We make and fit artificial arms for limb clinics, which order from our catalogue and send us a scan of each wearer. We need a powered left arm for adults who have lost the hand below the elbow, worked by their own muscle signals.

1. Volume: 300 a year, each fitted to a scan. The reference limb reaches about 105 mm below the elbow and is 70 x 65 mm at its thickest.
2. Mass: under 1,000 g with battery.
3. Size: overall length up to 450 mm with the fingers straight. The hand is up to 165 mm long and 85 mm across the palm, thumb aside. The forearm must pass a 120 mm sleeve.
4. Carrying: 8 kg hanging from the bent fingers, without drawing power.
5. Grips: fist, key grip, fingertip pinch and three-finger grip. Pinch at least 10 N. It must hold a 66 mm drinks can.
6. Speed: open to shut in 1.5 s or less.
7. Wrist: set by the other hand from palm up to palm down, in steps of 10 degrees or finer, and firm once set.
8. Control: signals from two muscle sites. The other hand must be able to stop the motors even if the software hangs.
9. Power: 12 hours of ordinary use on a charge. The wearer changes the battery without tools, and charges it off the arm.
10. Fit: the wearer tightens and loosens the arm with one hand. What touches the skin must stand sweat and daily wear, and pass ISO 10993-5 and -10.
11. Environment: -5 to 50 °C, and a drop of 1 m.
12. Looks: the wearer can change the forearm's appearance without tools.
13. Cost: a mid-priced arm in a field of expensive ones. Cost comes right after fit and weight.

We have assembly and electronics benches and a small machine shop. Our suppliers cover machining, sheet metal, casting, moulding, laminating, plastic and metal printing, springs, rubber, painting and circuit boards.

The designer's answer:

**What the day asks of the hand**

Four loads set the sizes. A bag of 8 kg puts 80 N on the bent fingers, or 20 N each. The pinch needs 10 N at the fingertip. With the forearm level, a bag hanging 35 mm off the arm's axis twists the wrist with 80 x 0.035 = 2.8 N m. Hanging 100 mm ahead of the wrist's bearing, it also bends it with 80 x 0.1 = 8 N m. The bag must hang without power, so the drives have to lock themselves.

**Where the drives go**

Motors in the forearm would keep the hand light, but their tendons would have to cross a wrist that turns 180 degrees, and would wind up with it. I put them in the palm.

A 35 mm gearmotor, a coupling of at least 4 mm and a 41 mm screw in line need 80 mm. The palm has 61 mm inside, and 79 mm if the hand grew to its 165 mm limit. So I fold each drive: the motor lies below, the screw above, and a spur pair of 21 and 23 teeth joins them at the wrist end, 11 mm between centres.

The drives sit 13 mm apart. Five, with the same posts beside them, would widen the 75 mm hand to 88 mm, past the limit of 85. I use four: index, middle, thumb, and one for ring and little finger together. Those two get half the force each, and the thumb's sideways swing is left to the other hand.

**Force and speed from one small motor**

Each gearmotor gives 21 mN m rated and 46 mN m at its current limit of 0.9 A. At the M4 x 0.7 screw the rated torque is 21 x 23/21 = 23 mN m, which without friction would pull 2π x 23/0.7 = 206 N. I count on about a fifth of that: 44 N rated and 96 N at the limit.

- Speed: 930 rpm x 21/23 x 0.7 mm = 9.9 mm/s, so the 11.7 mm stroke takes 1.2 s.
- Holding: the thread climbs at 3.6 degrees and locks itself.
- Bag: 20 N at the middle joint, 33.5 mm out, on a tendon lever of about 6 mm gives 112 N. The shared screw sees about 200 N. Its thrust bearing is rated at 640 N static.

A hardened 2 mm rod beside each screw keeps its brass nut from turning.

**Fingers that pull but never push**

Rigid links would carry a knock on the back of a finger straight into the screw. A 0.8 mm braided polyethylene tendon goes slack instead. It runs straight from the nut to a steel pin under the knuckle. A second cord lies over one hub and under the next, both on a 4.4 mm radius, so the middle joint bends as far as the knuckle. Stainless torsion springs open the joints.

In a full fist the middle finger's tendon passes the front plate close to its screw's bearing. It must not lean on the notch's edge, because a frayed tendon can drop the bag. Beside a 7 mm bearing, wall and air together would get under 0.9 mm. A 6 mm bearing leaves 0.77 mm of wall and at least 0.3 mm of air, even when the tendon has stretched. The bag's 112 N, 5.9 mm off the screw's axis, loads that bearing with only about 112 x 5.9/32 = 21 N. The tendon's wear is to be tested.

In the pinch the index finger stands at 57 degrees and the tendon's lever is a little over 8 mm, so 96 N gives 0.78 N m. With both joints turning, a pad point 25 mm past the middle joint moves 33.5 x cos 57° + 2 x 25 = 68 mm per radian. That leaves about 11 N.

**A thumb with three places**

The thumb's base swings on two pins. A roller under a 31 N spring drops into notches at 0, 74 and 96 degrees, for key grip, pinch and three-finger grip. The thumb's tendon crosses the swing axis, so swinging does not bend the thumb. Its curved sheath costs an estimated 40% of the pull.

**A wrist that cannot slip**

A friction wrist of 26 mm radius, with a coefficient of 0.2, would need 2.8/(0.026 x 0.2) = 540 N of squeeze to hold the bag. I use teeth: a sprung button carries five, which enter a ring of 51, so a step is 7.1 degrees. At a radius of about 22.5 mm the bag's twist puts 124 N on the five together. A lug and a rib end the travel after 180 degrees, which also spares the cable in the bore.

**Holding the limb**

A laminated socket needs a form for every wearer. I print the cup from the scan. Nylon is stiff, so eight slots part the cup into ribs, and four of them run out through the brim. Two lattice frames lie round it, and a ratchet dial with a lace draws them up to 3 mm in. One hand can work the dial.

Between the cup's dome and the wrist lie 110 mm. The 71 mm battery goes there lengthwise, behind a latched door, and adds nothing to the arm's length.

**Printed nylon, and metal where it must be**

There are 28 nylon shapes, several of them different for each wearer. Moulds for them would hardly pay at 300 arms a year, so all are PA12 from the powder bed. The process gives undercuts and ducts freely but not close bores, so the pivots are reamed: running fits in the tongues, press fits in the forks. The pivot pins are knurled at one end, because a smooth pin would creep out of nylon.

The gear centres and bearing seats need better than a print, so two milled 6061 plates carry them. Drive screws are turned in 303 stainless, nuts are milled in brass, grip pads are pressed in nitrile rubber.

**Signals, stop and wiring**

Each muscle sensor has three 316 stainless electrodes and a potted board. A winding stainless leaf presses it on the skin with about 3.7 N when the electrodes are flush with the cup.

The main board lies over the drives. An eight-wire loom runs through the wrist to a junction board, where the battery and both sensors plug in. While the button on the back of the hand is down, it holds the motor bridges asleep by wiring alone. Held for 1.5 s it cuts their supply.

**Putting it together, and taking it apart**

1. Fit the thumb to the palm, then the greased drive block with its tendons.
2. Pin each finger to its tendon, and key it in from the back.
3. Fit the board, the motor plugs and the back plate.
4. Build the wrist on the forearm section, join the hand with three radial screws, and plug in the loom.
5. Add cup, frames, sensors, dial, battery and door, and press on the covers.

With the back plate and one screw out, a finger lifts from its keyway, and then its tendon's pin is pressed out. At switch-on the controller shuts each digit on its stop and counts back, which takes up a tendon's stretch, to about 4 mm at a finger and 2.5 mm at the thumb.

**Check against the brief**

1. Volume: met. No piece needs a mould for each wearer. Fit to a scan isn't shown: only the reference limb is drawn, and a second scan has to be carried through cup, frames and covers before release.
2. Mass: met, 860 g estimated.
3. Size: met. Length 404 mm, hand 148 x 75 mm, forearm under 105 mm.
4. Carrying 8 kg: the screws and bearings have margin. The whole path, with its nylon and cords, is to be tested.
5. Grips: four are provided. The 11 N pinch is to be tested. So is the can, which needs a friction of at least 0.1 on the thumb's rubber.
6. Speed: met, 1.2 s.
7. Wrist: 7.1 degree steps met. The range is just missed, as the last step locks 2 degrees short of each end. A ring of 48 teeth, 7.5 degrees a step, would reach both. The teeth and the bearing under load are to be tested.
8. Control and stop: two sensors and a stop by wiring are provided. Signals on a wearer, and the stop with hung software, are to be tested.
9. Power: 7.4 V x 2.6 Ah = 19 Wh, or 16 hours at an estimated mean of 1.2 W. Met at room temperature with a new pack, to be tested at -5 °C. A pack aged to 80% gives 12.8 hours, too close on an estimate: the draw has to be measured, and the pack's change date set by it. Changing without tools is met, though the left cover has to be pulled off first. The pack comes out for charging, but its charger isn't in the model yet.
10. Fit: one hand can reach and turn the dial. Its release and its hold on the limb are to be tested, and so are sweat, wear and skin. Cup, sensor shells and electrodes have yet to go through ISO 10993-5 and -10.
11. Temperature and drop: to be tested.
12. Looks: met. The covers pull off.
13. Cost: not costed, so still open. The parts have to be priced at 300 a year, against a target that I must ask you for.

Two weak spots remain. Only the sensors are sealed, so the arm must stay out of water. The slotted nylon cup gives less than a soft liner would. Your clinics have yet to say whether wearers can live with both.

One other must go. The model has no manual release and no overload clutch: if the battery dies in a grip, the hand stays shut until a fresh one goes in. That can trap the wearer on a rail, so no arm goes to a wearer until the other hand can open the fingers without power or tools.

This need is missed. Still to be worked out is a release that lets go under load, up to 112 N at the index and middle fingers and 200 N at the shared screw. Neither the bag nor a knock may trip it, and it has to find room among the folded drives.

design.py (build123d, millimetres) builds the pieces and their assembly, and ends with product, the parts list, where each made piece names the folder of its shop programs. Its other words: bodies: what moves as one, the first standing still; joins: how the copies of a body hold; joints: a tree, each at 0 in the pose drawn; after: joints that move first; holds_by: the pair that keeps a setting, or hand, or load; stops: copies that meet at the end of a range; couples: gears, screws, belts and cables; followers: pushed along until they touch; springs: their two ends; cables: drawn only; order: each copy with the way it comes from, and how far; show: about six seconds of the product at work; stands: false if it is held, hung or bolted down; mounted: what a wall, door or bench holds; carries: the load of its use; yearly: how many are made in a year; spec: the ratings, loads, sizes and flows of such a product; turn: leaves its place by turning; drives: what moves each axis; tools: tool points with their payload. Part 1 of 4:

FILE: design.py
"""Myoelectric below-elbow arm, left: four-motor tendon hand, locking wrist, laced socket in lattice frames, clip-on covers.

Hand, wrist and forearm pieces have their origin in the middle of the hand's wrist face: y toward the fingers, x toward
the thumb, z out of the back of the hand. Angles round the arm count from +z toward +x. Digit pieces have their origin
on their pivot, with z toward the back of the digit.
"""
import math
from bisect import bisect
from functools import cache

from build123d import *


AXIS_HEIGHT = 45  # of the arm's axis over the floor
SUB = Mode.SUBTRACT
FOOT = (Align.CENTER, Align.CENTER, Align.MIN)
HEAD = (Align.CENTER, Align.CENTER, Align.MAX)

# ---- Fasteners
PIN_D, PIN_L, PIN_PLAY, PIN_PRESS = 3, 12, 0.06, 0.08  # the thumb's pivot pins; all pivot holes are reamed
FINGER_PIN_D, FINGER_PIN_L = 4, 13
PIN_KNURL = 2  # length of the knurl on the end that goes in last
M2_CLEAR, INSERT_D, INSERT_L = 2.3, 3, 4  # heat-set inserts M2 x 4
SMALL_PILOT, SMALL_CLEAR, SMALL_SEAT = 1.7, 2.4, 4.8  # tapping screws 2.2
LARGE_PILOT, LARGE_CLEAR, LARGE_SEAT = 2.3, 3.2, 6.2  # tapping screws 2.9
SUNK_D, SUNK_HEAD, SUNK_PILOT, SUNK_CLEAR = 1.8, 3.4, 1.4, 2  # countersunk screws for plastics

# ---- Skins. A row: y, x0, x1, z0, z1, fullness above and below (2 is an ellipse), height of the widest line
PALM = ((0, -31.3, 31.3, -31.3, 31, 2, 2, 0), (6, -33.4, 33.4, -30, 29.5, 2.25, 2.25, 0), (13, -35.3, 35.3, -27.5, 27.6, 2.7, 2.8, 1),
        (26, -36.5, 36.5, -24, 26, 3, 3.4, 2), (42, -36.9, 36.9, -20.5, 24.2, 3.1, 4, 2), (60, -36, 36, -15, 21, 3.4, 4, 3),
        (74, -35.6, 35.6, -9, 15.3, 3.6, 4, 4), (84, -35.4, 35.4, -3.5, 12.5, 3.6, 3.6, 5), (91, -33, 33, 2, 10.5, 3.4, 3.4, 6))
FINGER = ((-7, -6.8, 6.8, -7.4, 6.8, 2.8, 3.4, 0), (3, -6.8, 6.8, -8.1, 6.8, 2.8, 3.4, 0), (8, -6.7, 6.7, -8.1, 6.8, 2.8, 3.4, 0), (17, -6.2, 6.2, -7.1, 6.6, 2.6, 3, 0),
          (27, -6.6, 6.6, -6.8, 6.6, 2.6, 2.8, 0), (39, -6.9, 6.9, -6.7, 6.7, 2.6, 2.8, 0))
FINGERTIP = ((-5, -6.8, 6.8, -6.8, 6.8, 2.6, 2.8, 0), (4, -7.1, 7.1, -6.9, 6.9, 2.6, 2.8, 0), (14, -6.7, 6.7, -6.9, 6.3, 2.5, 2.6, 0), (22, -6.2, 6.2, -6.8, 5.3, 2.5, 2.5, -0.5),
             (27, -5.6, 5.6, -6.1, 4.1, 2.4, 2.4, -1), (29.6, -4.5, 4.5, -4.9, 2.6, 2.3, 2.3, -1), (30.7, -2.9, 2.9, -3.3, 1.1, 2.2, 2.2, -1), (31, -1.4, 1.4, -2, 0, 2, 2, -1))
THUMB_TIP = ((-4.5, -6.4, 6.4, -3, 9.4, 3.4, 3, 3.5), (0, -6.5, 6.5, -3, 9.9, 3.4, 3, 3.5), (9, -7, 7, -1, 10.7, 3, 2.7, 5), (19, -8.2, 8.2, -1.2, 10.2, 2.8, 2.7, 4.5),
             (27.5, -8.7, 8.7, -0.5, 11.7, 2.8, 2.8, 6), (32.8, -8.3, 8.3, 2.4, 14, 2.8, 2.8, 8.5), (35.5, -7.1, 7.1, 6, 15.3, 2.8, 2.8, 11), (36.4, -5.4, 5.4, 10.2, 15, 2.8, 2.8, 12.6))
FOREARM = tuple((y, -r, r, -r, r, 2, 2, 0) for y, r in ((-143, 38), (-122, 36.4), (-89, 35), (-55, 33.7), (-24, 33), (-13, 32.2), (-7, 30.9)))
ELBOW = ((-252.5, -26.5, 46, -34, 34.5, 2, 2, 0), (-249, -31, 52, -37.5, 38, 2, 2, 0), (-242, -35, 56, -40.5, 41, 2, 2, 0), (-232, -39.3, 56, -43, 43.5, 2, 2, 0),
         (-217, -43.3, 53, -44.5, 45.5, 2, 2, 0), (-202, -44.8, 50, -45, 46, 2, 2, 0), (-187, -43.5, 47, -44, 44.5, 2, 2, 0), (-171, -41, 43, -41, 41.5, 2, 2, 0),
         (-155, -38.4, 39, -38.4, 38.4, 2, 2, 0), (-143, -37.3, 37.3, -37.3, 37.3, 2, 2, 0))
SOCKET = ((-258, -21.5, 41.5, -30, 30, 2, 2, 0), (-251, -22.5, 41.5, -30.3, 30.3, 2, 2, 0), (-242, -26, 43.5, -32.5, 32.5, 2, 2, 0), (-225, -32, 43, -35, 35, 2, 2, 0),
          (-200, -34.5, 39, -35.5, 35.5, 2, 2, 0), (-172, -32, 33.5, -32.5, 32.5, 2, 2, 0),
          *((y, -r, r, -r, r, 2, 2, 0) for y, r in ((-160, 30.7), (-152, 29.8), (-130, 28.7), (-80, 27.2), (-34, 26.1))))  # follows the wearer's limb
TUBE = tuple((y, -r, r, -r, r, 2, 2, 0) for y, r in ((-152, 28.3), (-130, 27.7), (-80, 26.9), (-46, 26.4), (-34, 26.1)))  # the wrist section leaves the frames room to bend in

# ---- Fingers: knuckle x, y, z, fan toward the little finger, length of the first segment
LONG, SHORT = 33.5, 27
FINGERS = {"index": (25.5, 81, 7.5, -3, LONG), "middle": (7.6, 83, 8.5, -0.5, LONG), "ring": (-9.8, 81, 8, 2, LONG), "little": (-27, 78.3, 5.3, 6, SHORT)}
TONGUE_W, FORK_W, SLOT_W = 8.8, 9.2, 15  # a joint's tongue, its fork, and a finger's slot in the palm
HUB_R, CHEEK_R, HUB_GAP, STOP_GAP = 4.6, 6.3, 0.3, 0.04
BLOCK_Z, NECK_Z = (-6.5, 6.6), -3.2
KEY_W, KEY_Y = 13.6, (-15, -9.8)  # T head of the knuckle block
BLOCK_SCREW = (4.7, -12.4, 1)
SLOT_BACK = -7.5
TENDON_D, TENDON_WAY, TENDON_SLOT = 0.8, ((-4, 2.7), (-9.4, -2.4)), 2.8  # braided polyethylene; x and z of its way under the block
ANCHOR, ANCHOR_D, ANCHOR_L, ANCHOR_PRESS, ANCHOR_WALL = (6, -5.7), 2, 10, 0.05, 1.5  # y and z of that pin, which is smooth where the eye turns on it
BALL_END = (3.2, 2.4, 1.6, 0.9)  # a tendon's other eye is spliced round a grooved ball behind its nut: diameter, length, core and width of the groove
# A cord lies over the block's hub and under the fingertip's, on equal radii, so the middle joint bends as far as the knuckle
CORD_X, CORD_R, CORD_GROOVE, CORD_EXIT, CORD_LIP, TUNNEL_D = -3.3, 4.4, 1.1, 50, 2.5, 1.6
CORD_PIN, CORD_PIN_L = (-13, 3.8), 8  # y and z of the dowel in the block's head that the cord's spliced eye lies on
WIRE_D, COIL_PITCH, LEG_L = 0.5, 0.52, 9  # torsion springs
FINGER_SPRING, THUMB_SPRING = (3.1, 7, 95, FINGER_PIN_D), (2.3, 6, 93, PIN_D)  # coil radius, turns, preload as drawn, pin; 1160 MPa when shut
CAP_Y, CAP_W, CAP_TOP, CAP_SKIRT, CAP_ARCH, CAP_SCREW = (-5.2, 10.3), 14.8, 8.6, 3.4, 14, (0, 6.3, 8.2)
GUIDE_Y, GUIDE_W, GUIDE_Z, GUIDE_SCREW_Y, GUIDE_BOSS = (9.6, 17.6), 8.2, -4.6, 13.3, 4.2
CLAMP_Y, CLAMP_Z, NAIL_Y = 13.5, 4.3, 26
PAD_SLOPE, PAD_START = 14, (8, -5.3)  # the rubber runs on round the finger's end

# ---- Thumb
SWING_X, SWING_Z, THUMB_DROOP = 27, -19, 15  # beside the palm the thumb hangs this far under the palm's plane
SWING_RANGE = (-3, 100)
BARREL_R, BARREL_Y, BALL_X, NICHE_GAP = 8, (13.3, 43), (-7.6, 5.7), 0.4  # the ball of the thumb is thinner on the side that swings under the palm
# A sprung roller holds the swing with 0.4 N m in three notches: beside the palm (key grip), under the index finger (pinch), between index and middle finger (tripod, fist)
DETENTS, DETENT_RISE, ROLLER, ROLLER_Y = (0, 74, 96), 0.9, (4, 10), 19
DETENT_SPRING = (5.4, 0.9, 13, 17.5)  # outside, wire, fitted and free length: 31 N
SWING_PIN_Y, PUNCH_D = (7.5, 37.5), 4.6  # the pins are driven flush with the floors of their counterbores
LINER_SEAT = (13.5, 10)  # mouth and shoulder of the sheath's seat, from the swing axis
THUMB_Y, THUMB_Z, THUMB_HUB_R, THUMB_HUB_W = 48, 22.2, 3.9, 13.6
THUMB_OPEN, THUMB_SHUT, THUMB_GAPE = 55, 35, 20  # travel each way, and the gape behind the joint; wide open, the hand takes a can of 66 mm or a cup of 75
THUMB_TONGUE_W, THUMB_FORK_W = 7.4, 7.9
THUMB_LAND, THUMB_LAND_Y, THUMB_LAND_W = -2.6, (2, 8.5), 10  # a flat under the tip, which shuts on the base's two lugs
THUMB_SPRING_TILT, THUMB_EYE_Y, HORN, HORN_R = 12, 26.5, (3.5, -7.5), ANCHOR_D / 2 + ANCHOR_WALL  # the tendon's lever is 5.8 to 8.3 mm
THUMB_ANCHOR_L, HORN_SLOT, HORN_GAP, HORN_SLOPES = 6, 1.6, 0.5, (65, 50)  # the forked horn is as wide as its pin is long; its slot, its gap to each lug, the slopes of its back and front
THUMB_TUNNEL, THUMB_TUNNEL_Z, THUMB_BELL = 31.5, 0.7, 2.4  # slope and start of the tendon's tunnel, and the radius that it bends on at the swing axis
THUMB_PAD_SLOPE, THUMB_PAD_START = 28, (14, 0.8)  # the rubber covers the thumb's face and its nose, up to the nail

# ---- Motor block
DRIVE_X = {"index": 19.5, "middle": 6.5, "thumb": -6.5, "ring": -19.5}
MODULE, PINION_TEETH, WHEEL_TEETH, BACKLASH = 0.5, 21, 23, 0.06
SCREW_Z = 6.5
MOTOR_Z = SCREW_Z - MODULE * (PINION_TEETH + WHEEL_TEETH) / 2
GEAR_Y, GEAR_W = 13, 3.4
PLATE_Y, FRONT_Y = (17, 22), (52, 56)
PLATE_TOP, EAR_Z, EAR_X, EAR_END, EAR_HOLE = 15, (2, 7), 30.3, 32.6, 2.4
MOTOR_D, MOTOR_L, MOTOR_PILOT, MOTOR_SHAFT, MOTOR_BOLT = 12, 35, 4, 3, 3.2  # two M1.6 holes, 9 apart on the diagonal
MOTOR_SEAT_D, MOTOR_SEAT, MOTOR_FLAT, PINION_PLAY = 3.3, 2, 1.2, 0.04
CORNER_R, TAP_DEPTH, TAP_DRILL_DEPTH = 1.1, 4.8, 6.2
SCREW_D, LEAD, JOURNAL_D, COLLAR_D = 4, 0.7, 3, 7.5
THRUST, THRUST_WASHER = (4, 9, 4), 1.2  # thrust ball bearing F4-9M: bore, outside, height
REAR_BEARING, FRONT_BEARING = (4, 7, 2.5, 4.9), (3, 6, 2.5, 3.9)  # MR74 and MR63: bore, outside, width, inner ring; the small one leaves room for the middle finger's tendon
REAR_SEAT, BEARING_BAR = 6.8, (49, 9, 3)  # depth of the MR74's shoulder, in a bar that stands on the motor plate's front
THREAD_Y, SCREW_END, CLIP_GROOVE, CLIP_W, CLIP_GAP = (26, 51.5), 58.2, 2.3, 0.6, 0.3
ROD_D, ROD_RISE, ROD_L, ROD_PLAY, NUT_PLAY, SEAT_PRESS = 2, 6.3, 36, 0.05, 0.03, 0.012
EYE_X, EYE_DROP, EYE_D, LINER_D, LINER_Z = 4.9, 3.2, 1.2, 2, 3.9
NUT_EYE, EYE_MOUTH, BALL_SEAT = 1.5, 1.9, 4.4  # a nut's eye passes a splice; its mouth, and the 90 degree seat of the ball end
NOTCH_Z = 4.4  # top of the notches that the tendons pass the front plate in
NUT_L, NUT_OPEN_Y, THUMB_NUT_OPEN_Y, STROKE, THUMB_STROKE = 8, 42.6, 41, 11.7, 11.7  # 4 mm more (2.5 at the thumb) are left to take up a tendon's stretch
BOARD_T, BOARD_SCREWS = 1, ((-13.2, 19.5), (13.2, 19.5), (0, 54))
BOARD_OUTLINE = ((0, 13.5), (20.8, 13.5), (20.8, 22.8), (24.5, 22.8), (24.5, 39), (25.7, 42), (25.7, 51.4), (11, 51.4), (11, 57), (0, 57))  # right half
MOTOR_SOCKET_X, MOTOR_SOCKET_Y = {"index": 20.6, "middle": 8, "thumb": -8, "ring": -20.6}, 49  # the plugs pass on both sides of the front plate's horns
LEAD_ASIDE = {"middle": -1.5}  # this motor's lead passes beside its finger's tendon
HORN_W = 4  # of the horns on which the back plate is screwed, on the motor plate and on the front plate
LOOM_SOCKET_Y, BUZZ_SOCKET = 14.5, (-23.7, 38)
SH6, SH3, SH2, PH8, PH4 = (8, 4.3, 2.9), (5, 4.3, 2.9), (4, 4.3, 2.9), (19.9, 6, 5.5), (11.9, 6, 5.5)  # JST sockets: width, depth, height

# ---- Palm and its covers
PALM_WALL, ROOM_Y, CUFF_Y, BULKHEAD_Y = 2, (3, 64.4), 12.5, 63
RIM_LOW, RIM_HIGH, PLATE_EDGE = 6, 10.3, ((12, 18), (40, 17), (55, 15))
PLATE_PROUD, PLATE_INSIDE, SIDE_PROUD, SEAM = 1, 0.9, 0.7, 0.15
PLATE_FRONT = ((-40, 50), (-35.7, 60), (-34.8, 63.5), (-32.6, 67.3), (-29.5, 70), (-19, 72.5), (-15, 74.3), (-1, 75.5), (13, 75.7), (17, 75), (29.5, 73), (32.8, 68.5), (34.8, 63.5), (35.7, 60), (40, 50))
COVER_SCREWS = ((24, 19.5, 20), (14.3, 54, 18.5))  # x, y, top of the horn under it
BUTTON_Y, BUTTON_D, BUTTON_T, BUTTON_TRAVEL = 41.4, 20, 2.4, 0.25
BUTTON_FLANGE, BUTTON_TIP, TIP_PRESS = 0.9, (4, 3), 0.2  # a rubber tip takes up the prints' error over the switch
BUTTON_STOP, STOP_TRAVEL, STOP_SCREW_X = (36, 7, 2), 1.3, 15  # a bar under the button takes a knock or a lean
SWITCH = (4.2, 2.8, 1.4, 1.9)  # length, width, height of the case and of the plunger
CUFF_LINES = (3.5, 10.5, 13, 20)
SCREW_CHANNEL, SCREW_DISH, PLATE_RELIEF = 6, 7.4, 0.8  # round the back plate's rear and front screws
PALM_PAD, PALM_PAD_Y = (40, 22, 2), 58
BUZZER = (-13, 30, -18.6, 10, 2.7)  # vibration motor: x, y, z, diameter, height

# ---- Wrist
RING_R, RING_Y, SPIGOT_R, SPIGOT_BORE_R = 28.8, -7, 24, 18.5
HAND_SCREWS, HAND_SCREW_Y, HAND_SCREW_R = (46, 180, -46), -4, 26.3
HAND_SCREW, SPIGOT_EAR = (2.5, 6, 4.5, 2.5), (9, -9.3)  # M2.5, whose heads bear in close counterbores; width and end of the ears round their inserts
WRIST_KEYS, WRIST_KEY_W = (90, -90), 6
JOURNAL_R, JOURNAL_Y, WRIST_PLAY = 26, -11, 0.3
LOCK_TEETH, BUTTON_TEETH, LOCK_R, LOCK_Y, LOCK_TRAVEL = 51, 5, (21.6, 23.4), -16, 2.4
LOCK_W, LOCK_TOP, LOCK_NECK, STEM_W, STEM_Z = 16, 33.6, 27.6, 13, 14  # it stands further over the cuff than it travels
LOCK_SPRING = (5, 0.5, 7, 18.5, -6.6)  # outside, wire, lower seat, upper seat, y
FLANGE_Y, HUB_RADIUS, WRIST_BORE, RETAINER_R, RETAINER_T, RETAINER_SCREW_R = -20, 12, 11, 16, 4.6, 8.3
RETAINER_SCREWS = (60, 180, 300)
BASE_R, SKIRT_R, SKIRT_Y = 28.5, 29.3, -34
WRIST_SCREW_Y, WRIST_SCREW_R = -27, 28
SEAM_ANGLE = -35  # of the covers' seam
CROOK = 150  # angle of the elbow's crook, which is up when the elbow is bent
WRIST_SCREWS = tuple(SEAM_ANGLE + 22.5 + 45 * k for k in range(8))
WRIST_RANGE = (CROOK - 180, CROOK)  # from palm up, through thumb up, to palm down
BASE_KEY, RETAINER_KEY = (4, 22, 3), (3, 7, 10.5, 1.5)  # base and retainer go on one way only: width, inner (and outer) radius and height of their keys
STOP_HALF, STOP_H = 9, 3.4  # half the angle of the retainer's lug; its height, and that of the rib that stops it

# ---- Socket, frames and covers
FACING = {"right": SEAM_ANGLE + 90, "left": SEAM_ANGLE + 270}
SOCKET_WALL, NOSE_BORE_R, NOSE_Y, SOCKET_JOINT_Y = 2.4, 19, -52, -152
NOSE_STEP = (17.8, -24.4)  # the thicker wall keeps the screws' points from the loom
DOME_Y, CUP_DOME = -160, 16  # the cup's bore runs on into the dome that the limb's end lies in
BRIM_Y, BRIM_TILT, BRIM_FLARE, BRIM_DIP = -252.5, 2.5, (1.5, 7), (163, 56, 16)  # flare and its length; angle, half angle and depth of the dip at the elbow's crook
JUNCTION, JUNCTION_Y, JUNCTION_Z, JUNCTION_SCREWS = (22, 34), -78, 17.5, ((-7.6, -0.5), (0, -12.5))  # junction board, in a window under the covers' seam
JUNCTION_PLUGS = {"loom": (0, 16, 0), "battery": (5, -0.5, -90), "right": (6.5, -16, 180), "left": (-6.5, -16, 180)}  # x, y and turn of each socket's mouth
WINDOW_W, WINDOW_Y = 24, (-110, -50)
FLUTES, FLUTE_DEPTH, FLUTE_Y = 12, 1.3, (-236, -160)
VENT_W, VENT_Y, SLITS = 4.5, (-172, -226), (105, 165, 285, 345)  # slots in the flutes part the cup into ribs; four run out through the brim, so that it opens for the limb and closes under the lace
BEAD_Y, BEAD_H, RIDGE_Y = (-241, -238), 1.2, -167
SCOOP_Y, SCOOP = -258, (21, 26)  # relief for the bent elbow in frames and covers: half width, depth
BATTERY, BAY_Y, PACK_Z, BAY_RIM, CONTACT = (20.5, 70.8, 38.4), -102, -16.8, 22.2, (8, 14, 4)
BLADE, BLADE_PITCH, BLADE_Y = (0.6, 3, 5), 2.5, 33  # the pack's contacts grip three blades from their sides and wipe 5 mm, so nothing pushes it off its seat
PULL_TAB, BAY_POCKET = (12, 16, 0.3), (13.5, 44, 7.5)  # the ribbon that the pack is drawn out by, and the hollow under its seat
PACK_KEY = 4  # one corner of the pack is cut off, so that it fits one way only
FOAM, FOAM_GAP = (14, 30, 3), 2  # the door's pad keeps the pack from rattling
DOOR_BED = PACK_Z + BATTERY[2] + FOAM_GAP
DOOR_W, DOOR_Y, DOOR_TONGUE, DOOR_SWING = 25, (-139, -64.3), (14, 2.3, 1.8), 17
LATCH_W, LATCH_T, LATCH_Z, CATCH, BARB = 12, 1.5, (6.5, 29), (-58, 20.4), 0.7  # the door's V-shaped spring latch; y and z of the edge that it catches under
FRAME_GAP, FRAME_T, FRAME_Y, FRAME_SPLIT = 0.2, 2.3, (-244, -35), 4  # the lace bends each frame up to 3 mm in on the slit cup
FRAME_SCREWS, FRAME_SCREW_Y, FRAME_SCREW_R = (-60, -27, 27, 60), -39.5, 28
FRAME_BAND, FRAME_BAND_Y = 1, -49  # a frame is this much thicker round its screws
LATTICE_Y, LATTICE_ROWS, LATTICE_PITCH, LATTICE_STEP, STRUT = -56, 11, 16, 17, 3.2
PUSH_PINS, PUSH_PIN_Y, PUSH_PIN_D, GROMMET_SEAT, GROMMET = (-7, 7), -47, 3, 28, (6, 5, 8, 1)
BULB_D, BULB_L = 3.4, 1.8  # a pin's end, behind its rubber insert
LOCK_PAD, LOCK_PAD_Y, LOCK_PAD_Z = (20, 10, 1.6), -146.4, 29.2  # on posts of the wrist section, so that the frames close under covers that stay put
FINGER_NOTCH, FINGER_NOTCH_Y = (28, 12), -112  # in the covers' lower seam
COVER_WALL, LAP_Y, BAND_Y, COVER_SEAM, SEAM_DRIFT = 1.7, -130, -151, 0.8, 4.5
LAP_SCREWS, LAP_SCREW_Y = {"right": (31, 119), "left": (171, 259)}, -135.5
DIP, DIP_Y, DIP_SLOT_ANGLE, DIP_SLOT_Y = (25, 17.5), -2, 22, -27  # dip in the right cover's front edge, with a small recess on each side
RIVETS, RIVET_Y = {"right": 63, "left": 227}, (-43, -96)
MUSCLE_ANGLE, MUSCLE_Y = {"right": 42, "left": 244}, -200
BULGE = ((-12, 23.5, 36.5), (-6, 22, 35), (-1.5, 20, 33), (1.2, 18, 31), (2.9, 15, 27.5), (4, 10, 19), (4.5, 3, 6))  # height, half width, half length
BULGE_BLEND = 8
BADGE_ANGLE, BADGE_TURN, BADGE_Y, BADGE = {"right": -10, "left": 298}, {"right": 5, "left": 0}, -228, (13, 34)
DIAL_ANGLE, DIAL_Y, DIAL_D, DIAL_NECK, DIAL_SEAT, DIAL_EARS = 92, -161, 27, 22, 5.4, 17.5
DIAL_H, DIAL_EAR_T = (5.1, 10.8), 1.3  # underside and top of the knob
LACE_LIFT, LACE_D, LACE_BEND, LACE_GUIDE, PER_DEGREE = 3.7, 0.8, 6, (4.2, 2), 0.63  # outside and bore of the guides; mm round the frames in a degree
LACES = (((108, -176), (108, -190), (166, -190), (166, -214), (116, -214)),
         ((76, -176), (76, -231), (-54, -231), (-54, -196), (-6, -196)))  # angle and y of each corner; they pass behind the sensor and end in a knot
LACE_PORTS = (-60, -120)  # where each enters the dial
CHANNELS = {"right": ((51, -178), (51, -160), (-21, -160), (-21, -113)), "left": ((254, -178), (254, -160), (311, -160), (311, -113))}  # sensor cables
CHANNEL_Y, CHANNEL_L = -132, 36

# ---- Muscle sensors
SENSOR, SENSOR_Z, SENSOR_WALL, SENSOR_SINK = (22, 38), (1.6, 9), 1.4, 4.2
ELECTRODE_D, ELECTRODE_SHANK, ELECTRODE_H, ELECTRODE_TAP, ELECTRODE_Y = 8, 4.5, 5, 2.8, (-10, 0, 10)
# A winding steel leaf presses each sensor on the skin: 3.7 N and 390 MPa when the limb has pushed it 1.8 mm out, flush with the cup. After 2.1 mm its cover meets the leaf's ends
STRAP_Z, STRAP_T, STRAP_W, STRAP_SCREW_Y, STRAP_PAD = 12.3, 0.4, 2, 24, 7
STRAP_TURNS, STRAP_PITCH, STRAP_RUN = 4, 4.6, 10  # on each side of the middle; distance and length of the straight runs
SENSOR_CABLE, SENSOR_BOSS = (6, 6.9, 2.1), 5.2
POTTING_TOP = 8.1  # the electrodes are bonded in with epoxy, and the board is potted against sweat


# ================================================================ Skins
@cache
def smoothed(rows, count=240):
    """Rows at even steps, on curves that pass through the given ones and never overshoot them."""
    steps = [math.hypot(b[0] - a[0], max(abs(v - u) for u, v in zip(a[1:5], b[1:5]))) for a, b in zip(rows, rows[1:])]
    rates = [[(v - u) / h for u, v in zip(a, b)] for a, b, h in zip(rows, rows[1:], steps)]
    slopes = [rates[0], *([2 * p * q / (p + q) if p * q > 0 else 0 for p, q in zip(a, b)] for a, b in zip(rates, rates[1:])), rates[-1]]
    out = []
    for i in range(count):
        s, k = i * sum(steps) / (count - 1), 0
        while k < len(steps) - 1 and s > steps[k]:
            s, k = s - steps[k], k + 1
        t, h = s / steps[k], steps[k]
        out.append([(1 + 2 * t) * (1 - t) ** 2 * a + t * (1 - t) ** 2 * h * p + t * t * (3 - 2 * t) * b + t * t * (t - 1) * h * q
                    for a, b, p, q in zip(rows[k], rows[k + 1], slopes[k], slopes[k + 1])])
    return out


def row_at(rows, y, wall=0.0):
    """The row at y, moved in by wall."""
    fine = smoothed(rows)
    k = min(max(bisect([r[0] for r in fine], y) - 1, 0), len(fine) - 2)
    rates = [(v - u) / (fine[k + 1][0] - fine[k][0]) for u, v in zip(fine[k], fine[k + 1])]
    row = [u + rate * (y - fine[k][0]) for u, rate in zip(fine[k], rates)]
    for i in range(1, 5):
        row[i] += wall * min(math.hypot(1, rates[i]), 1.5) * (1 if i % 2 else -1)
    return row


def section(row, flute=0.0):
    """The outline of a row; flute: depth of the lengthwise flutes."""
    y, x0, x1, z0, z1, above, below, mid = row
    count, edges = (3 * FLUTES if flute else 12), []
    for high, power in ((z1 - mid, above), (z0 - mid, below)):
        points = []
        for k in range(count + 1):
            c, s = math.cos(t := k * math.pi / count), abs(math.sin(t))
            full, dip = (abs(c) ** power + s ** power) ** (-1 / power), flute * (1 - math.cos(FLUTES * t)) / 2
            points.append(Vector((x0 + x1) / 2 + ((x1 - x0) / 2 * full - dip) * c, y, mid + (high * full - math.copysign(dip, high)) * s))
        edges.append(Edge.make_spline(points, [Vector(0, 0, way * high * math.pi / count) for way in (1, -1)], parameters=list(range(count + 1)), scale=False))
    return Wire(edges)


@cache
def body(rows, wall=0.0, y0=None, y1=None, count=14):
    """The smooth solid through the rows from y0 to y1, moved in by wall."""
    y0, y1 = rows[0][0] if y0 is None else y0, rows[-1][0] if y1 is None else y1
    ys = [r[0] for r in smoothed(rows)]

    def place(y):
        k = min(max(bisect(ys, y) - 1, 0), len(ys) - 2)
        return k + (y - ys[k]) / (ys[k + 1] - ys[k])

    def station(p):
        k = min(max(int(p), 0), len(ys) - 2)
        return ys[k] + (p - k) * (ys[k + 1] - ys[k])

    return Solid.make_loft([section(row_at(rows, station(place(y0) + (place(y1) - place(y0)) * i / (count - 1)), wall)) for i in range(count)])


def on_skin(rows, y, angle, wall=0.0):
    """The point of the skin at y that lies at this angle from the middle of the section."""
    _, x0, x1, z0, z1, above, below, mid = row_at(rows, y, wall)
    s, c = math.sin(math.radians(angle)), math.cos(math.radians(angle))
    high, power = (z1 - mid, above) if c >= 0 else (mid - z0, below)
    r = (abs(2 * s / (x1 - x0)) ** power + abs(c / high) ** power) ** (-1 / power)
    return Vector((x0 + x1) / 2 + r * s, y, mid + r * c)


def spot(rows, y, angle, wall=0.0):
    """The plane that touches the skin there: x round the arm, y along it, z outward."""
    around = on_skin(rows, y, angle + 2, wall) - on_skin(rows, y, angle - 2, wall)
    along = on_skin(rows, y + 3, angle, wall) - on_skin(rows, y - 3, angle, wall)
    return Plane(on_skin(rows, y, angle, wall), around, around.cross(along))


def crown(rows, x, y, wall=0.0):
    """Height of the skin's back over x, y."""
    _, x0, x1, _, z1, above, _, mid = row_at(rows, y, wall)
    return mid + (z1 - mid) * (1 - abs((2 * x - x0 - x1) / (x1 - x0)) ** above) ** (1 / above)


def outward(angle):
    return Vector(math.sin(math.radians(angle)), 0, math.cos(math.radians(angle)))


def radial(angle, y=0.0, r=0.0):
    """The plane at radius r from the arm's axis that faces outward at this angle, with y along the arm."""
    return Plane(outward(angle) * r + Vector(0, y, 0), outward(angle + 90), outward(angle))


def across(y):
    """The plane across the arm at y, drawn in x and z; it faces the elbow."""
    return Plane.XZ.offset(-y)


def slab(x, y, z):
    """The block between two values of each of x, y and z."""
    return Solid.make_box(x[1] - x[0], y[1] - y[0], z[1] - z[0], Plane((x[0], y[0], z[0])))


def rod(d, start, end):
    way = Vector(end) - Vector(start)
    return Solid.make_cylinder(d / 2, way.length, Plane(start, z_dir=way))


def prism(plane, points, low, high):
    """A polygon of the plane, drawn out from low to high along its normal."""
    return Solid.extrude(Face(Wire.make_polygon([plane.from_local_coords((u, v, low)) for u, v in points])), plane.z_dir * (high - low))


def turned(points, axis=Axis.Z):
    """A profile of (radius, position) turned about the z or the y axis."""
    return Solid.revolve(Face(Wire.make_polygon([Vector(r, 0, 0) + axis.direction * h for r, h in points])), 360, axis)


def both(width):
    return -width / 2, width / 2


def mirrored(half):
    """A whole outline from its right half."""
    return [p for p in half if p[0]] + [(-u, v) for u, v in reversed(half) if u]


def countersink(depth):
    """Room for a countersunk screw whose head lies at the origin, with its clearance hole."""
    cone = (SUNK_HEAD - SUNK_CLEAR) / 2
    return turned([(0, 2), (SUNK_HEAD / 2, 2), (SUNK_HEAD / 2, 0), (SUNK_CLEAR / 2, -cone), (SUNK_CLEAR / 2, -depth), (0, -depth)])


# ================================================================ Digits
def knuckle(name):
    x, y, z, fan, _ = FINGERS[name]
    return Location((x, y, z), (0, 0, fan))


def coil_width(spring):
    return spring[1] * COIL_PITCH


def leg_z(spring):
    """Height of a torsion spring's legs over the pivot; its coil hangs on the pin."""
    return (spring[3] + WIRE_D) / 2


def spring_room(way, spring=FINGER_SPRING):
    """Slot for a torsion spring's coil, and the channel for the leg that points this way along y and bears at its tip."""
    half, reach, roof = (coil_width(spring) + WIRE_D + 0.3) / 2, spring[0] + 0.7, leg_z(spring) + WIRE_D / 2 + 0.03
    slot = [(-8, roof + 0.45), (reach, roof + 0.45), (reach, -5), (-8, -5)]
    channel = [(0, roof + 0.45), (reach, roof + 0.45), (LEG_L + 0.4, roof), (LEG_L + 0.4, roof - 1.5), (0, roof - 1.5)]
    return prism(Plane.YZ, [(way * y, z) for y, z in slot], -half, half) + prism(Plane.YZ, [(way * y, z) for y, z in channel], *sorted((0, way * half)))


def mitre(way, width):
    """What a segment leaves free for the next, which lies this way along y: it butts when open and folds 90 degrees."""
    points = [(-STOP_GAP / 2, 0), (-STOP_GAP / 2, 14), (14, 14), (14, -12), (-12.6, -12)]
    return prism(Plane.YZ, [(way * y, z) for y, z in points], *both(width))


def hub(r, width):
    return rod(2 * r, (-width / 2, 0, 0), (width / 2, 0, 0))


def cheeks(r, inside):
    return [rod(2 * r, (side * inside / 2, 0, 0), (side * 10, 0, 0)) for side in (-1, 1)]


def finger_bar(wall):
    """The finger's section under its cap, drawn out and moved in by wall."""
    return Solid.extrude(Face(section([KEY_Y[0], *row_at(FINGER, FINGER[0][0], wall)[1:]])), (0, 30, 0))


def on_hub(angle, r=CORD_R):
    """A point in the plane of the coupling cord, at this angle from +y toward +z."""
    return Vector(CORD_X, r * math.cos(math.radians(angle)), r * math.sin(math.radians(angle)))


def cord_slope(length):
    """The angle at which the coupling cord falls from one hub to the other."""
    return math.degrees(math.asin(2 * CORD_R / length))


def cord_run(length):
    """Where the cord leaves the block's hub and where it meets the fingertip's."""
    return on_hub(90 - cord_slope(length)), on_hub(270 - cord_slope(length)) + Vector(0, length, 0)


def cord_groove(start, sweep):
    """The round groove of the cord in a hub, from an angle on."""
    middle = on_hub(start, CORD_R + (CORD_GROOVE - TENDON_D) / 2)
    return Solid.revolve(Face(Wire.make_circle(CORD_GROOVE / 2, Plane(middle, z_dir=on_hub(start + 90) - on_hub(0, 0)))), sweep, Axis.X)


def make_knuckle_block():
    bore_z = CORD_R + (EYE_D - TENDON_D) / 2
    with BuildPart() as block:
        with BuildSketch(Plane.YZ):
            Circle(HUB_R)
            Polygon((KEY_Y[1], NECK_Z), (-2, NECK_Z), (-STOP_GAP, 0), (-STOP_GAP, BLOCK_Z[1]), (KEY_Y[1], BLOCK_Z[1]), align=None)
        extrude(amount=TONGUE_W / 2, both=True)
        add(slab(both(KEY_W), KEY_Y, BLOCK_Z))
        chamfer(block.edges().filter_by(Axis.Y).group_by(Axis.Z)[0].filter_by(lambda e: abs(e.center().X) > KEY_W / 2 - 0.1), 0.6)
        add([spring_room(-1), hub((FINGER_PIN_D + PIN_PLAY) / 2, 20), slab(TENDON_WAY[0], (KEY_Y[0], KEY_Y[1] + 1), TENDON_WAY[1])], mode=SUB)
        add([cord_groove(-40, 135), slab(both(TONGUE_W), (KEY_Y[1], 0), (HUB_R + 1, 9)) - finger_bar(0.15)], mode=SUB)
        add(rod(EYE_D, (CORD_X, KEY_Y[0], bore_z), (CORD_X, 0.5, bore_z)), mode=SUB)  # way of the coupling cord
        with Locations((0, *CORD_PIN)):  # its pin, and the slot for its eye
            front = KEY_Y[1] - CORD_PIN[0] - 0.6
            add([hub((ANCHOR_D - ANCHOR_PRESS) / 2, 20), prism(Plane.YZ, [(-3, -2), (1, -2), (front, -0.4), (front, 4), (-3, 4)], CORD_X - 0.7, CORD_X + 0.7)], mode=SUB)
        with Locations(BLOCK_SCREW):
            Cylinder(SMALL_CLEAR / 2, 20, mode=SUB)
            with Locations((1, 0, 0)):
                Box(SMALL_SEAT + 2, KEY_Y[1] - KEY_Y[0], 10, align=FOOT, mode=SUB)
    return block.part


def guide_screw_z():
    return crown(FINGER, 0, GUIDE_SCREW_Y) - 0.1


def under_cord(length, drop, x, y):
    """The block from the tendon guide's bed up to the coupling cord, less drop."""
    start, end = cord_run(length)
    return prism(Plane.YZ, [(y[0], GUIDE_Z - 1), (y[1], GUIDE_Z - 1), *((v, start.Z - drop + (v - start.Y) * (end.Z - start.Z) / (end.Y - start.Y)) for v in y[::-1])], *x)


def make_first_segment(length):
    bed = (GUIDE_Y[0] - 0.15, GUIDE_Y[1] + 0.15)
    with BuildPart() as segment:
        add(body(FINGER, count=20))
        add(Pos(0, *ANCHOR) * hub(ANCHOR_D / 2 + ANCHOR_WALL, ANCHOR_L))  # boss of the tendon's pin
        add(slab((-9, 9), (-9, 0), (-9, 9)) - hub(CHEEK_R, 20), mode=SUB)  # round cheeks at the knuckle
        add([hub(HUB_R + HUB_GAP, FORK_W), slab(both(FORK_W), (-9, 0), (-9, 9)), slab(both(FORK_W), (-1, HUB_GAP - NECK_Z), (-9, 0))], mode=SUB)
        add([spring_room(1), hub((FINGER_PIN_D - PIN_PRESS) / 2, 20)], mode=SUB)
        with Locations((0, length, 0)):  # fork of the middle joint
            add([mitre(1, 20) - cheeks(HUB_R - 0.1, FORK_W), hub(HUB_R + HUB_GAP, FORK_W)], mode=SUB)
            add([spring_room(-1), hub((FINGER_PIN_D - PIN_PRESS) / 2, 20)], mode=SUB)
        with Locations((0, *ANCHOR)):  # the tendon's pin and the slot for its eye
            add([hub((ANCHOR_D - ANCHOR_PRESS) / 2, 20), slab(both(TENDON_SLOT), (-5, 2.2), (-5, 2.2))], mode=SUB)
        add(rod(TUNNEL_D, *cord_run(length)), mode=SUB)
        add(slab(both(GUIDE_W + 0.3), bed, (-9, GUIDE_Z)), mode=SUB)  # bed of the tendon guide, and the opening that the cord is threaded through
        add(under_cord(length, 0, (-GUIDE_W / 2 - 0.15, 0.15 - GUIDE_BOSS / 2), bed), mode=SUB)
        with Locations((0, GUIDE_SCREW_Y, 3)):
            Box(GUIDE_BOSS + 0.3, GUIDE_BOSS + 0.3, 9, align=HEAD, mode=SUB)
        with Locations((0, GUIDE_SCREW_Y, guide_screw_z())):
            add(countersink(5), mode=SUB)
        with Locations((*CAP_SCREW[:2], 2)):
            Cylinder(SUNK_PILOT / 2, 6, align=FOOT, mode=SUB)
    return segment.part


def make_long_segment():
    return make_first_segment(LONG)


def make_short_segment():
    return make_first_segment(SHORT)


def make_tendon_guide():
    with BuildPart() as guide:
        add(body(FINGER, count=20))
        add(slab(both(GUIDE_W), GUIDE_Y, (-9, GUIDE_Z - 0.1)), mode=Mode.INTERSECT)
        with Locations((0, GUIDE_SCREW_Y, 3)):
            Box(GUIDE_BOSS, GUIDE_BOSS, 4 - GUIDE_Z, align=HEAD)
        chamfer(guide.edges().group_by(Axis.Z)[-1], 0.4)
        add(under_cord(SHORT, TUNNEL_D / 2, (-GUIDE_W / 2, -GUIDE_BOSS / 2), GUIDE_Y))  # floor of the coupling cord's way
        with Locations((0, GUIDE_SCREW_Y, -2.2)):
            Cylinder(SUNK_PILOT / 2, 6, align=FOOT, mode=SUB)
    return guide.part


def make_knuckle_cap():
    with BuildPart() as cap:
        rows = tuple((y, -w / 2, w / 2, -top, top, 3.4, 3.4, 0) for y, w, top in ((CAP_Y[0], CAP_W - 0.2, CAP_TOP - 0.6), (0.5, CAP_W, CAP_TOP + 0.4), (6, CAP_W, CAP_TOP), (CAP_Y[1], CAP_W - 0.2, CAP_TOP - 0.6)))
        add(body(rows, count=7))
        add(finger_bar(-0.07), mode=SUB)
        add(prism(Plane.YZ, [(-8, -10), (-8, CAP_SKIRT + 1), (-2, CAP_SKIRT), (12, CAP_SKIRT), (12, -10)], -9, 9), mode=SUB)
        with Locations((0, CAP_Y[1] - CAP_ARCH - 0.05, 0)):  # arched front edge
            Cylinder(CAP_ARCH, 20, mode=Mode.INTERSECT)
        with Locations(CAP_SCREW):
            add(countersink(3), mode=SUB)
    return cap.part


def finger_pad_plane():
    return Plane(Pos(0, *PAD_START) * Rot(PAD_SLOPE, 0, 0))


def cord_mouth():
    """The plane of the cord where it leaves the fingertip's hub: x along the cord, y away from the hub."""
    return Plane(on_hub(-CORD_EXIT), on_hub(90 - CORD_EXIT) - on_hub(0, 0), (-1, 0, 0))


def cord_rise():
    """The ends of the cord's way from the hub up to its clamp screw."""
    return cord_mouth().from_local_coords((CORD_LIP, 0, 0)), Vector(-1.3, CLAMP_Y - 1.5, CLAMP_Z - 0.2)


def make_fingertip():
    with BuildPart() as tip:
        add(body(FINGERTIP, count=22))
        add([mitre(-1, 20) - hub(HUB_R, TONGUE_W), *cheeks(HUB_R + HUB_GAP, TONGUE_W)], mode=SUB)
        add([spring_room(1), hub((FINGER_PIN_D + PIN_PLAY) / 2, 20), finger_pad_plane() * pad_room()], mode=SUB)
        add(cord_groove(-CORD_EXIT - 100, 105), mode=SUB)
        with BuildSketch(cord_mouth()):  # mouth of the cord's way, with a round lip
            Polygon((0, -TENDON_D / 2), (CORD_LIP + 0.3, -TENDON_D / 2), (CORD_LIP + 0.3, CORD_LIP), (0, CORD_LIP), align=None)
            with Locations((CORD_LIP, CORD_LIP + CORD_GROOVE / 2)):
                Circle(CORD_LIP, mode=SUB)
        extrude(amount=CORD_GROOVE / 2 + 0.05, both=True, mode=SUB)
        start, end = cord_rise()
        add(rod(TUNNEL_D - 0.2, start, end + (end - start) / 8), mode=SUB)
        with Locations((0, CLAMP_Y, CLAMP_Z)):
            Cylinder(SMALL_SEAT / 2, 5, align=FOOT, mode=SUB)
            Cylinder(1.75, 0.5, align=HEAD, mode=SUB)  # bed of the cord, which is drawn taut, hitched twice round the screw, knotted, and clamped by its head
            Cylinder(SMALL_PILOT / 2, 7.2, align=HEAD, mode=SUB)
        add(slab((-9, 9), (NAIL_Y, NAIL_Y + 0.6), (0, 9)) - Solid.extrude(Face(section(row_at(FINGERTIP, NAIL_Y - 0.5, 0.6))), (0, 2, 0)), mode=SUB)  # edge of the nail
    return tip.part


def make_finger_pad():
    with BuildPart() as pad:
        add(body(FINGERTIP, count=22).moved(finger_pad_plane().location.inverse()))
        add(pad_room(), mode=Mode.INTERSECT)
    return pad.part


def thumb_pad_plane():
    return Plane(Pos(0, *THUMB_PAD_START) * Rot(THUMB_PAD_SLOPE, 0, 0))


def pad_room():
    """What a grip pad takes of its digit, under the plane of its bed."""
    return slab((-12, 12), (0, 32), (-12, 0))


def from_pivot(angle, r):
    """y and z of the point at r from the thumb's pivot, at this angle from +y toward +z."""
    return r * math.cos(math.radians(angle)), r * math.sin(math.radians(angle))


def make_thumb_tip():
    with BuildPart() as tip:
        add(body(THUMB_TIP, count=22))
        add(prism(Plane.YZ, [(0, 0), (0, 14), (-8, 14), (-8, -8), (7, -8)], -10, 10), mode=SUB)
        add([hub(THUMB_HUB_R, THUMB_HUB_W), slab(both(THUMB_LAND_W), THUMB_LAND_Y, (THUMB_LAND, 2))])  # round bosses of the pin, and the land
        add([hub(THUMB_HUB_R + HUB_GAP, THUMB_FORK_W), Rot(THUMB_SPRING_TILT, 0, 0) * spring_room(1, THUMB_SPRING)], mode=SUB)
        add(prism(Plane.YZ, [(0, 0), from_pivot(90 + THUMB_GAPE - THUMB_OPEN - 0.3, 16), (-1, 16)], *both(THUMB_FORK_W)), mode=SUB)  # the base's neck enters here, and stops on the floor
        with BuildSketch(Plane.YZ):  # horn that carries the tendon's pin
            with Locations(HORN):
                Circle(HORN_R)
                for slope in HORN_SLOPES:
                    Rectangle(12, 2 * HORN_R, rotation=slope, align=(Align.MIN, Align.CENTER))
            Rectangle(20, 10, align=Align.MIN, mode=SUB)
            Circle(THUMB_HUB_R + HUB_GAP, mode=SUB)
        extrude(amount=THUMB_ANCHOR_L / 2, both=True)
        with Locations(Pos(0, *HORN) * Rot(HORN_SLOPES[1], 0, 0)):  # that pin's hole and the slot for the tendon's eye
            add([hub((ANCHOR_D - ANCHOR_PRESS) / 2, 20), slab(both(HORN_SLOT), (-5, 2.2), (-5, 4))], mode=SUB)
        add([hub((PIN_D - PIN_PRESS) / 2, 20), thumb_pad_plane() * pad_room()], mode=SUB)
    return tip.part


def make_thumb_pad():
    with BuildPart() as pad:
        add(body(THUMB_TIP, count=22).moved(thumb_pad_plane().location.inverse()))
        add(pad_room(), mode=Mode.INTERSECT)
    return pad.part


def thumb_tunnel():
    """The place of the thumb tendon's tunnel in the base: origin by the swing axis, z along the tunnel."""
    return Pos(0, THUMB_EYE_Y, THUMB_TUNNEL_Z) * Rot(THUMB_TUNNEL - 90, 0, 0)


def roller_seat():
    """From the swing axis to the middle of the roller, when it lies in a notch."""
    return BARREL_R + ROLLER[0] / 2 - DETENT_RISE

def make_thumb_base():
    """Origin on the swing axis at the wrist face; z points out to the thumb joint."""
    apex, near = roller_seat() - ROLLER[0] / math.sqrt(2), lambda *some: [(THUMB_Y + y, THUMB_Z + z) for y, z in some]
    with BuildPart() as base:
        with BuildSketch(Plane.YZ.offset(BALL_X[0])):  # ball of the thumb
            Polygon((BARREL_Y[0], 0), (BARREL_Y[1], 0), (BARREL_Y[1], 10), *near((1.6, -11.2), (2.3, -8.4), (-9.7, 1.8)), (BARREL_Y[0], 7), align=None)
        extrude(amount=BALL_X[1] - BALL_X[0])
        fillet(base.edges().filter_by(Plane.YZ).filter_by(lambda e: e.center().Z > 12.5), 2.4)
        with Locations((0, BARREL_Y[0], 0)):
            length = BARREL_Y[1] - BARREL_Y[0]
            add(turned([(0, 0), (BARREL_R - 0.5, 0), (BARREL_R, 0.5), (BARREL_R, length - 0.5), (BARREL_R - 0.5, length), (0, length)], Axis.Y))
        with BuildSketch(Plane.YZ):  # neck with the open stop
            Polygon(*near((0, 0), from_pivot(90 + THUMB_GAPE, 9.4), (-7.4, 6.2), (-11.5, -0.6), (-3.5, -7.6), (-1.1, -5)), align=None)
        extrude(amount=THUMB_TONGUE_W / 2, both=True)
        with BuildSketch(Plane.YZ):  # lugs of the shut stop
            Polygon(*near((-2, -4), (6.4, -4), (6, -8), (1, -11), (-2, -10)), align=None)
        extrude(amount=THUMB_LAND_W / 2, both=True)
        with Locations((0, THUMB_Y, THUMB_Z)):
            add(Rot(-THUMB_SHUT, 0, 0) * slab((-9, 9), (0, 14), (THUMB_LAND - STOP_GAP, 4)), mode=SUB)
            add(hub(THUMB_HUB_R, THUMB_TONGUE_W))
            add([*cheeks(THUMB_HUB_R + HUB_GAP, THUMB_TONGUE_W), hub((PIN_D + PIN_PLAY) / 2, 20)], mode=SUB)
            back = BARREL_Y[1] - THUMB_Y  # of the pocket that the horn swings into
            pocket = prism(Plane.YZ, [(back, -13), (8, -13), (8, -4), (-0.2, -4), (-2.2, -5.2), (back, -5.2)], *both(THUMB_ANCHOR_L + 2 * HORN_GAP))
            add([Rot(THUMB_SPRING_TILT, 0, 0) * spring_room(-1, THUMB_SPRING), pocket], mode=SUB)
        for y0, y1 in ((BARREL_Y[0], BARREL_Y[0] + PIN_L), (BARREL_Y[1] - PIN_L, BARREL_Y[1])):  # a pin deep, so that the pins can be driven in to free the thumb
            add(rod(PIN_D + PIN_PLAY, (0, y0, 0), (0, y1, 0)), mode=SUB)
        for swing in DETENTS:  # notches of the detent
            add(Rot(0, -THUMB_DROOP - swing, 0) * prism(across(BARREL_Y[0]), [(0, -apex), (-3, -apex - 3), (3, -apex - 3)], BARREL_Y[0] + 2 - THUMB_EYE_Y, 0), mode=SUB)
        add(prism(across(THUMB_EYE_Y), [(0, 0.8), (12, 2.2), (12, -12), (-4, -12), (-1, 0)], -2, 2), mode=SUB)  # the tendon crosses the swing axis
        throat, rim = 0.9, 0.9 + THUMB_BELL
        with BuildSketch(thumb_tunnel() * Plane.XZ.location):  # its tunnel, which begins as a bell
            Polygon((0, -1.6), (1.6, -1.6), (rim, 0.8), (rim, 0.8 + THUMB_BELL), (throat, 0.8 + THUMB_BELL), (1.6, 24), (0, 24), align=None)
            with Locations((rim, 0.8 + THUMB_BELL)):
                Circle(THUMB_BELL, mode=SUB)
        revolve(axis=Axis.Z.located(thumb_tunnel()), mode=SUB)
    return base.part


def make_pivot_pin():
    return make_pin(PIN_D, PIN_L)


def make_finger_pin():
    return make_pin(FINGER_PIN_D, FINGER_PIN_L)


def make_anchor_pin():
    return make_pin(ANCHOR_D, ANCHOR_L)


def make_thumb_anchor_pin():
    return make_pin(ANCHOR_D, THUMB_ANCHOR_L)


def make_ball_end():
    d, length, core, groove = BALL_END
    with BuildPart() as ball:
        with BuildSketch(Plane.XZ):
            Circle(d / 2)
            Rectangle(d, length, align=(Align.MIN, Align.CENTER), mode=Mode.INTERSECT)
            with Locations((core / 2, 0)):
                Rectangle(d, groove, align=(Align.MIN, Align.CENTER), mode=SUB)
        revolve(axis=Axis.Z)
    return ball.part


def make_joint_spring(sizes):
    r, width, top = sizes[0], coil_width(sizes), leg_z(sizes)
    with BuildPart() as spring:
        with BuildSketch(Plane.YZ):
            with Locations((0, top - r)):
                Circle(r + WIRE_D / 2)
                Circle(r - WIRE_D / 2, mode=SUB)
        extrude(amount=(width + WIRE_D) / 2, both=True)
        for way in (-1, 1):
            add(rod(WIRE_D - 0.02, (way * width / 2, 0, top), (way * width / 2, way * LEG_L, top)))
    return spring.part


def make_torsion_spring():
    return make_joint_spring(FINGER_SPRING)


def make_thumb_spring():
    return make_joint_spring(THUMB_SPRING)


def make_detent_spring():
    outside, wire, fitted, _ = DETENT_SPRING
    return make_ring(outside - 2 * wire, outside, fitted)


# ================================================================ Palm
def swing_point(y):
    return Vector(SWING_X, y, SWING_Z)


def detent_place():
    """The middle of the detent's roller; z points away from the swing axis, along its spring."""
    return Pos(SWING_X - roller_seat(), ROLLER_Y, SWING_Z) * Rot(0, -90, 0)


def niche(grow):
    """The corner of the palm that the thumb's base swings in."""
    r, y0, y1 = BARREL_R + NICHE_GAP + grow, BARREL_Y[0] - HUB_GAP - grow, BARREL_Y[1] + 0.02 + grow
    slope = THUMB_DROOP + SWING_RANGE[0]  # the base stops on the roof
    roof = lambda along: tuple(Vector(along, STOP_GAP + grow - BALL_X[0]).rotate(Axis.Z, -slope))[:2]
    with BuildPart() as room:
        with BuildSketch(across(y0)):
            with Locations((SWING_X, SWING_Z)):
                Circle(r)
                Polygon(roof(0), (0, 0), (-r, 0), (-r - 2, -25), (25, -25), roof(25), align=None)
        extrude(amount=y0 - y1)
    return room.part


def finger_rooms():
    """Slots of the fingers and keyways of their knuckle blocks."""
    rooms = []
    for name in FINGERS:
        rooms += [knuckle(name) * room for room in (
            slab(both(SLOT_W), (SLOT_BACK, 20), (-25, 20)), slab(both(FORK_W + 1.2), (SLOT_BACK - 1, SLOT_BACK + 1), (-25, NECK_Z)),
            slab(both(TONGUE_W + 0.3), (KEY_Y[1], SLOT_BACK + 1), (BLOCK_Z[0], BLOCK_Z[1] + 0.15)),
            slab(both(KEY_W + 0.3), (KEY_Y[0] - 0.15, KEY_Y[1] + 0.15), (BLOCK_Z[0], BLOCK_Z[1] + 0.15)))]
    return rooms


def palm_pad_plane():
    return spot(PALM, PALM_PAD_Y, 180).moved(Location((4, 0, 0)))


def make_palm():
    with BuildPart() as palm:
        add(body(PALM, count=20))
        with BuildSketch(palm_pad_plane().offset(0.2)):  # flat under the grip pad
            RectangleRounded(PALM_PAD[0] + 2, PALM_PAD[1] + 2, 6)
        extrude(amount=-5)
        add(body(PALM, PALM_WALL, *ROOM_Y), mode=SUB)
        inside = body(PALM, PALM_WALL / 2, 1, 70)
        ribs = [niche(1.6), slab((-40, -17.5), (61.9, 66), (-6, RIM_HIGH))]
        for side in (-1, 1):  # posts of the motor block, with shoulders that take the tendons' pull
            x = sorted((side * 26.9, side * 40))
            ribs += [slab(x, (PLATE_Y[0] - 1.5, PLATE_Y[1] + 4), (-30, EAR_Z[0])), slab(x, (PLATE_Y[1] + 0.1, PLATE_Y[1] + 4), (0, RIM_LOW)),
                     slab(x, (FRONT_Y[0] - 1.5, FRONT_Y[1] + 1.5), (-30, EAR_Z[0]))]
        ribs += [rod(BUZZER[3] + 2, BUZZER[:3], (*BUZZER[:2], -30)), Plane(liner_way(LINER_SEAT[0]), (0, 1, 0), outward(108)) * slab(both(7), (-15, 2.8), (0, 5))]  # bed of the vibration motor, rib of the sheath's seat
        ribs.append(detent_place() * slab((-10, 3.9), both(ROLLER[1] + 3.4), (-2, ROLLER[0] / 2 + DETENT_SPRING[2] + 1.6)))  # housing of the thumb's detent
        add(ribs[0].fuse(*ribs[1:]) & inside)
        with Locations((SWING_X, 0, SWING_Z)):  # mounds that carry the swing pins
            add(turned([(0, 4), (3, 4), (5.8, 6), (7.5, 10), (BARREL_R, 15), (0, 15)], Axis.Y))
            add(turned([(0, 42), (BARREL_R, 42), (7.6, 46), (6, 50), (3, 52.5), (0, 52.5)], Axis.Y))
        add(niche(0), mode=SUB)
        add(prism(Plane.YZ, [(CUFF_Y, 40), (CUFF_Y, RIM_LOW), (BULKHEAD_Y, RIM_LOW), (BULKHEAD_Y, RIM_HIGH), (100, RIM_HIGH), (100, 40)], -50, 50), mode=SUB)
        add(prism(Plane.XY, [(-40, 56), (-32.5, 73), (-20, 88), (-16, 95), (-40, 95)], -20, 20), mode=SUB)
        add(prism(Plane.XY, [(40, 56), (32, 76), (22, 91.5), (40, 95)], -20, 20), mode=SUB)
        add(prism(Plane.XY, [(-33.9, 60.6), (-26, 61.9), (-17.5, 61.9), (-17.5, 64), (-33.9, 64)], -5, RIM_HIGH))  # rear wall of the little finger's keyway
        add(finger_rooms(), mode=SUB)
        for name in FINGERS:
            with Locations(knuckle(name)):
                add([slab(TENDON_WAY[0], (-21, SLOT_BACK), TENDON_WAY[1]), slab(both(FORK_W), (-21, KEY_Y[0] - 1), TENDON_WAY[1])], mode=SUB)
                add(rod(SMALL_PILOT, (*BLOCK_SCREW[:2], BLOCK_Z[0]), (*BLOCK_SCREW[:2], BLOCK_Z[0] - 6.2)), mode=SUB)
        # spigot of the wrist, with an ear for each screw, the gap for the lock button and two keyways
        end = SPIGOT_EAR[1]
        add(turned([(0, 0), (SPIGOT_R, 0), (SPIGOT_R, end + 0.6), (SPIGOT_R - 0.6, end), (0, end)], Axis.Y))
        add(slab(both(60), (end - 1, RING_Y), both(60)) - [radial(a) * slab(both(SPIGOT_EAR[0]), (end - 2, 0), (10, 29)) for a in HAND_SCREWS], mode=SUB)
        add([rod(2 * SPIGOT_BORE_R, (0, end, 0), (0, ROOM_Y[0] + 1, 0)), slab(both(STEM_W + 7), (RING_Y, 0), (0, 30))], mode=SUB)
        add([radial(a) * slab(both(WRIST_KEY_W + 0.3), (RING_Y, 0), (0, 30)) for a in WRIST_KEYS], mode=SUB)
        add([radial(a, HAND_SCREW_Y) * rod(HAND_SCREW[0] + 1, (0, 0, 10), (0, 0, 30)) for a in HAND_SCREWS], mode=SUB)
        add([rod(INSERT_D, (x, y, EAR_Z[0]), (x, y, EAR_Z[0] - INSERT_L - 1)) for x, y in ear_places()], mode=SUB)
        add([rod(PIN_D - PIN_PRESS, swing_point(-1), swing_point(56)), rod(PUNCH_D, swing_point(-1), swing_point(SWING_PIN_Y[0])), rod(PUNCH_D, swing_point(SWING_PIN_Y[1] + PIN_L), swing_point(56))], mode=SUB)
        with Locations(detent_place()):
            add([slab(both(ROLLER[0] + 0.3), both(ROLLER[1] + 0.4), (-2, ROLLER[0] / 2 + DETENT_RISE + 0.5)), rod(DETENT_SPRING[0] + 0.4, (0, 0, -2), (0, 0, ROLLER[0] / 2 + DETENT_SPRING[2]))], mode=SUB)
        add(slab(both(2 * 27.8), PLATE_Y, (EAR_Z[0] - CORNER_R, EAR_Z[0])), mode=SUB)  # relief for the motor plate's milled corners
        add([rod(LINER_D + 0.2, liner_way(LINER_SEAT[0] + 1), liner_way(LINER_SEAT[1])), rod(EYE_D, liner_way(LINER_SEAT[1]), liner_way(BARREL_R - 1))], mode=SUB)
        lines = [slab((side * x - 0.7, side * x + 0.7), (-1, CUFF_Y + 1), (15, 35)) for x in CUFF_LINES for side in (-1, 1)]
        add(Compound(lines) - body(PALM, 0.8, -2, CUFF_Y + 2, 6), mode=SUB)  # grooves of the cuff
    return palm.part


def ear_places():
    return [(side * EAR_X, sum(y) / 2) for y in (PLATE_Y, FRONT_Y) for side in (-1, 1)]


def liner_way(r):
    """The thumb tendon's line through the wall of the niche, at r from the swing axis."""
    return swing_point(THUMB_EYE_Y) + outward(-72) * r


def button_plane():
    return spot(PALM, BUTTON_Y, 0, -PLATE_PROUD)


def stop_z():
    """From the button's plane down to the top of its stop."""
    return -BUTTON_T - BUTTON_FLANGE - STOP_TRAVEL


def plate_edge():
    """All that lies under the back plate's lower edge."""
    return prism(Plane.YZ, [(PLATE_EDGE[0][0], -40), *PLATE_EDGE, (BULKHEAD_Y - SEAM, RIM_HIGH + SEAM), (100, RIM_HIGH + SEAM), (100, -40)], -50, 50)
